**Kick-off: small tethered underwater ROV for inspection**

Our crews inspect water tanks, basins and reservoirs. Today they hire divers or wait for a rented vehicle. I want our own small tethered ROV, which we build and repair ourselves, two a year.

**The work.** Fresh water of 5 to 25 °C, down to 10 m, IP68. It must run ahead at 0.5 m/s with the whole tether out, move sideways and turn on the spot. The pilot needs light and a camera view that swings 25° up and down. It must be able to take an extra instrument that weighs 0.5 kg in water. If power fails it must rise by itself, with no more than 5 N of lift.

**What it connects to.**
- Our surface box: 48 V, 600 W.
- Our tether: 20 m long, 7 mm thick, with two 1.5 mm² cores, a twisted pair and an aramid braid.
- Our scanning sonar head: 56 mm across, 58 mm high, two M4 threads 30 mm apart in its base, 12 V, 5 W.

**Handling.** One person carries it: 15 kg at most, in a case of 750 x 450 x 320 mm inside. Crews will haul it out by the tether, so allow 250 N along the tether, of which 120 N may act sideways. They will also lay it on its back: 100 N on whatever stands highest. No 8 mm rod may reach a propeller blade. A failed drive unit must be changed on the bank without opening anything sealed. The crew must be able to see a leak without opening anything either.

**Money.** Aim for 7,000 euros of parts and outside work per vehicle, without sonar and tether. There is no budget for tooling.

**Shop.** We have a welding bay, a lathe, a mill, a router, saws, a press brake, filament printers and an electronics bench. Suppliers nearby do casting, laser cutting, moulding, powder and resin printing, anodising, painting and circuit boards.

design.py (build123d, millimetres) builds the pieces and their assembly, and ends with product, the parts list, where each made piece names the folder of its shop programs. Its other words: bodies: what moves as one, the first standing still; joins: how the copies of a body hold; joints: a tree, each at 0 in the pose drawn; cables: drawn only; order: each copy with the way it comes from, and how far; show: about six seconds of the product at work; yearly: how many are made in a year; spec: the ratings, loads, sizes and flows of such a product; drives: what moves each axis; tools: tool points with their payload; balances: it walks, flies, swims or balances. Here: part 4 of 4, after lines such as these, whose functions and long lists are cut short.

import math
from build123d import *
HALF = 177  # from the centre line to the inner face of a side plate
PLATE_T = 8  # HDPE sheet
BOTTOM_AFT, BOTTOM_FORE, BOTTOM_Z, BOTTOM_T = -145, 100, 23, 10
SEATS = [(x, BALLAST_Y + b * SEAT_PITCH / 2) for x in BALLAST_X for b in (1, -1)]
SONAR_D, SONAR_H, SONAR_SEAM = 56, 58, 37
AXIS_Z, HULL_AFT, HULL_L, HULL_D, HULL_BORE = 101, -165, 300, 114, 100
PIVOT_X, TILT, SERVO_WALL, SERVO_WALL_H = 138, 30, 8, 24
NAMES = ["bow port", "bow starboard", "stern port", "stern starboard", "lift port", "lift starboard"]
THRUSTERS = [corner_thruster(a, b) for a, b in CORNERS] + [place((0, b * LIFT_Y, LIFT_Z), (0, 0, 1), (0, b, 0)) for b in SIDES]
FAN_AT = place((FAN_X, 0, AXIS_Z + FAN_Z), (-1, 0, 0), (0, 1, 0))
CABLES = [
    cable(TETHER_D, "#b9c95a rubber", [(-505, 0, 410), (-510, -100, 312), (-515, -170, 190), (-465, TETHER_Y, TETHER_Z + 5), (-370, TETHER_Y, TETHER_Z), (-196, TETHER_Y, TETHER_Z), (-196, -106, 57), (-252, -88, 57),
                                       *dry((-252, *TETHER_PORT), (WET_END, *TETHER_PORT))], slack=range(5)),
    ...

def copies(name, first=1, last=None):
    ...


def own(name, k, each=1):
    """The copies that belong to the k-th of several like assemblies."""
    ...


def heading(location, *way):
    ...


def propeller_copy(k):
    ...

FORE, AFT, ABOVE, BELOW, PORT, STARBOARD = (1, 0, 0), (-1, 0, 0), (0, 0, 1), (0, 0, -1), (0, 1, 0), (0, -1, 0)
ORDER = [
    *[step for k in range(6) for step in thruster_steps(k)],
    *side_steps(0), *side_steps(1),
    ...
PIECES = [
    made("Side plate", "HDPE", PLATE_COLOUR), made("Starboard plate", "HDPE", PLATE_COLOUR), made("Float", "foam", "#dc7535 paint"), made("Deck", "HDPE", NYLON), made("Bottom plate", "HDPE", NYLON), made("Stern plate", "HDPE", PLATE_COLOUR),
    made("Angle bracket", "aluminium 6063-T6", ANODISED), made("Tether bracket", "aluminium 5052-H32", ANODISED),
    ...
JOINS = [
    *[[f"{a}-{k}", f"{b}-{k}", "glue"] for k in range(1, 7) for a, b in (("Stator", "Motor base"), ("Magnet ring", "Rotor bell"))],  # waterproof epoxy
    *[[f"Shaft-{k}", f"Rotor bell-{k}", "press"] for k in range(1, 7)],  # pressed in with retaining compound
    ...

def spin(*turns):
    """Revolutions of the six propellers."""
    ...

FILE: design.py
product = {
    "name": "Small tethered observation ROV",
    "yearly": 2,
    "pieces": {name: entry for some in PIECES for name, entry in some.items()},
    "bodies": {
        "frame": ["Side plate-1"],
        **{f"{name} rotor": [propeller_copy(k), *own("Propeller screw", k, 2), *[f"{piece}-{k + 1}" for piece in ("Rotor bell", "Magnet ring", "Shaft", "Shaft collar", "Set screw", "Tail cone")]] for k, name in enumerate(NAMES)},
        "camera": ["Servo output-1", "Servo horn-1", "Horn screw-1", "Camera cradle-1", "Camera-1", *copies("Camera screw", 1, 4)],
        "fan rotor": ["Fan rotor-1"],
    },
    "joins": JOINS,
    "joints": [
        *[{"name": f"{name} propeller", "type": "hinge", "on": "frame", "moves": f"{name} rotor", "at": list(t.position), "axis": list(heading(t, 0, 0, 1))} for name, t in zip(NAMES, THRUSTERS)],
        {"name": "camera tilt", "type": "hinge", "on": "frame", "moves": "camera", "at": [PIVOT_X, 0, AXIS_Z], "axis": [0, -1, 0], "range": [-TILT, TILT]},
        {"name": "fan", "type": "hinge", "on": "frame", "moves": "fan rotor", "at": list(FAN_AT.position), "axis": list(FORE)},
    ],
    "drives": [
        *[{"joint": f"{name} propeller", "by": [f"Stator-{k + 1}", f"Magnet ring-{k + 1}"], "rated": 0.25, "peak": 0.45, "speed": 18000} for k, name in enumerate(NAMES)],
        {"joint": "camera tilt", "by": ["Servo case-1", "Servo output-1"], "rated": 0.06, "peak": 0.18, "speed": 600},
    ],
    "tools": [{"on": "Bottom plate-1", "at": [*SEATS[0], BOTTOM_Z + BOTTOM_T], "payload_kg": 0.5}],  # its weight in water, on a trim seat; a forward ballast bar 12 thick makes up for it
    "balances": True,
    "cables": CABLES,
    "order": ORDER,
    "show": [
        {"move": spin(0, 0, 0, 0, -3, -3), "seconds": 1.2, "steady": True},  # dive
        {"light": True, "seconds": 0.4},
        {"move": {**spin(3, 3, 3, 3, -4, -4), "camera tilt": -TILT}, "seconds": 1.5, "steady": True},  # run ahead and look at the floor
        {"move": {**spin(6, 0, 6, 0, -5, -5), "camera tilt": 0}, "seconds": 1.2, "steady": True},  # turn on the spot
        {"move": {**spin(9, -3, 3, 3, -6, -6), "camera tilt": TILT}, "seconds": 1.2, "steady": True},  # slide sideways and look up
        {"move": {**spin(9, -3, 3, 3, -3, -3), "camera tilt": 0}, "seconds": 1, "steady": True},  # rise
    ],
    "spec": {
        "grams": 13100,
        "size": [None, 2 * HALF + PLATE_T + SONAR_D / 2, None],
        "volts": 48, "watts": 600, "ip": 68,
        "loads": [{"on": "Tether saddle-1", "newtons": 250, "way": [-1, 0, 0]},  # twice the vehicle's weight, hauled in by the tether
                  {"on": "Tether saddle-1", "newtons": 250, "way": [-0.88, -0.48, 0]},  # and hanging from it, in line with the centre of gravity
                  {"on": "Sonar head-1", "newtons": 100, "way": [0, 0, -1]}],  # laid on its back
    },
}
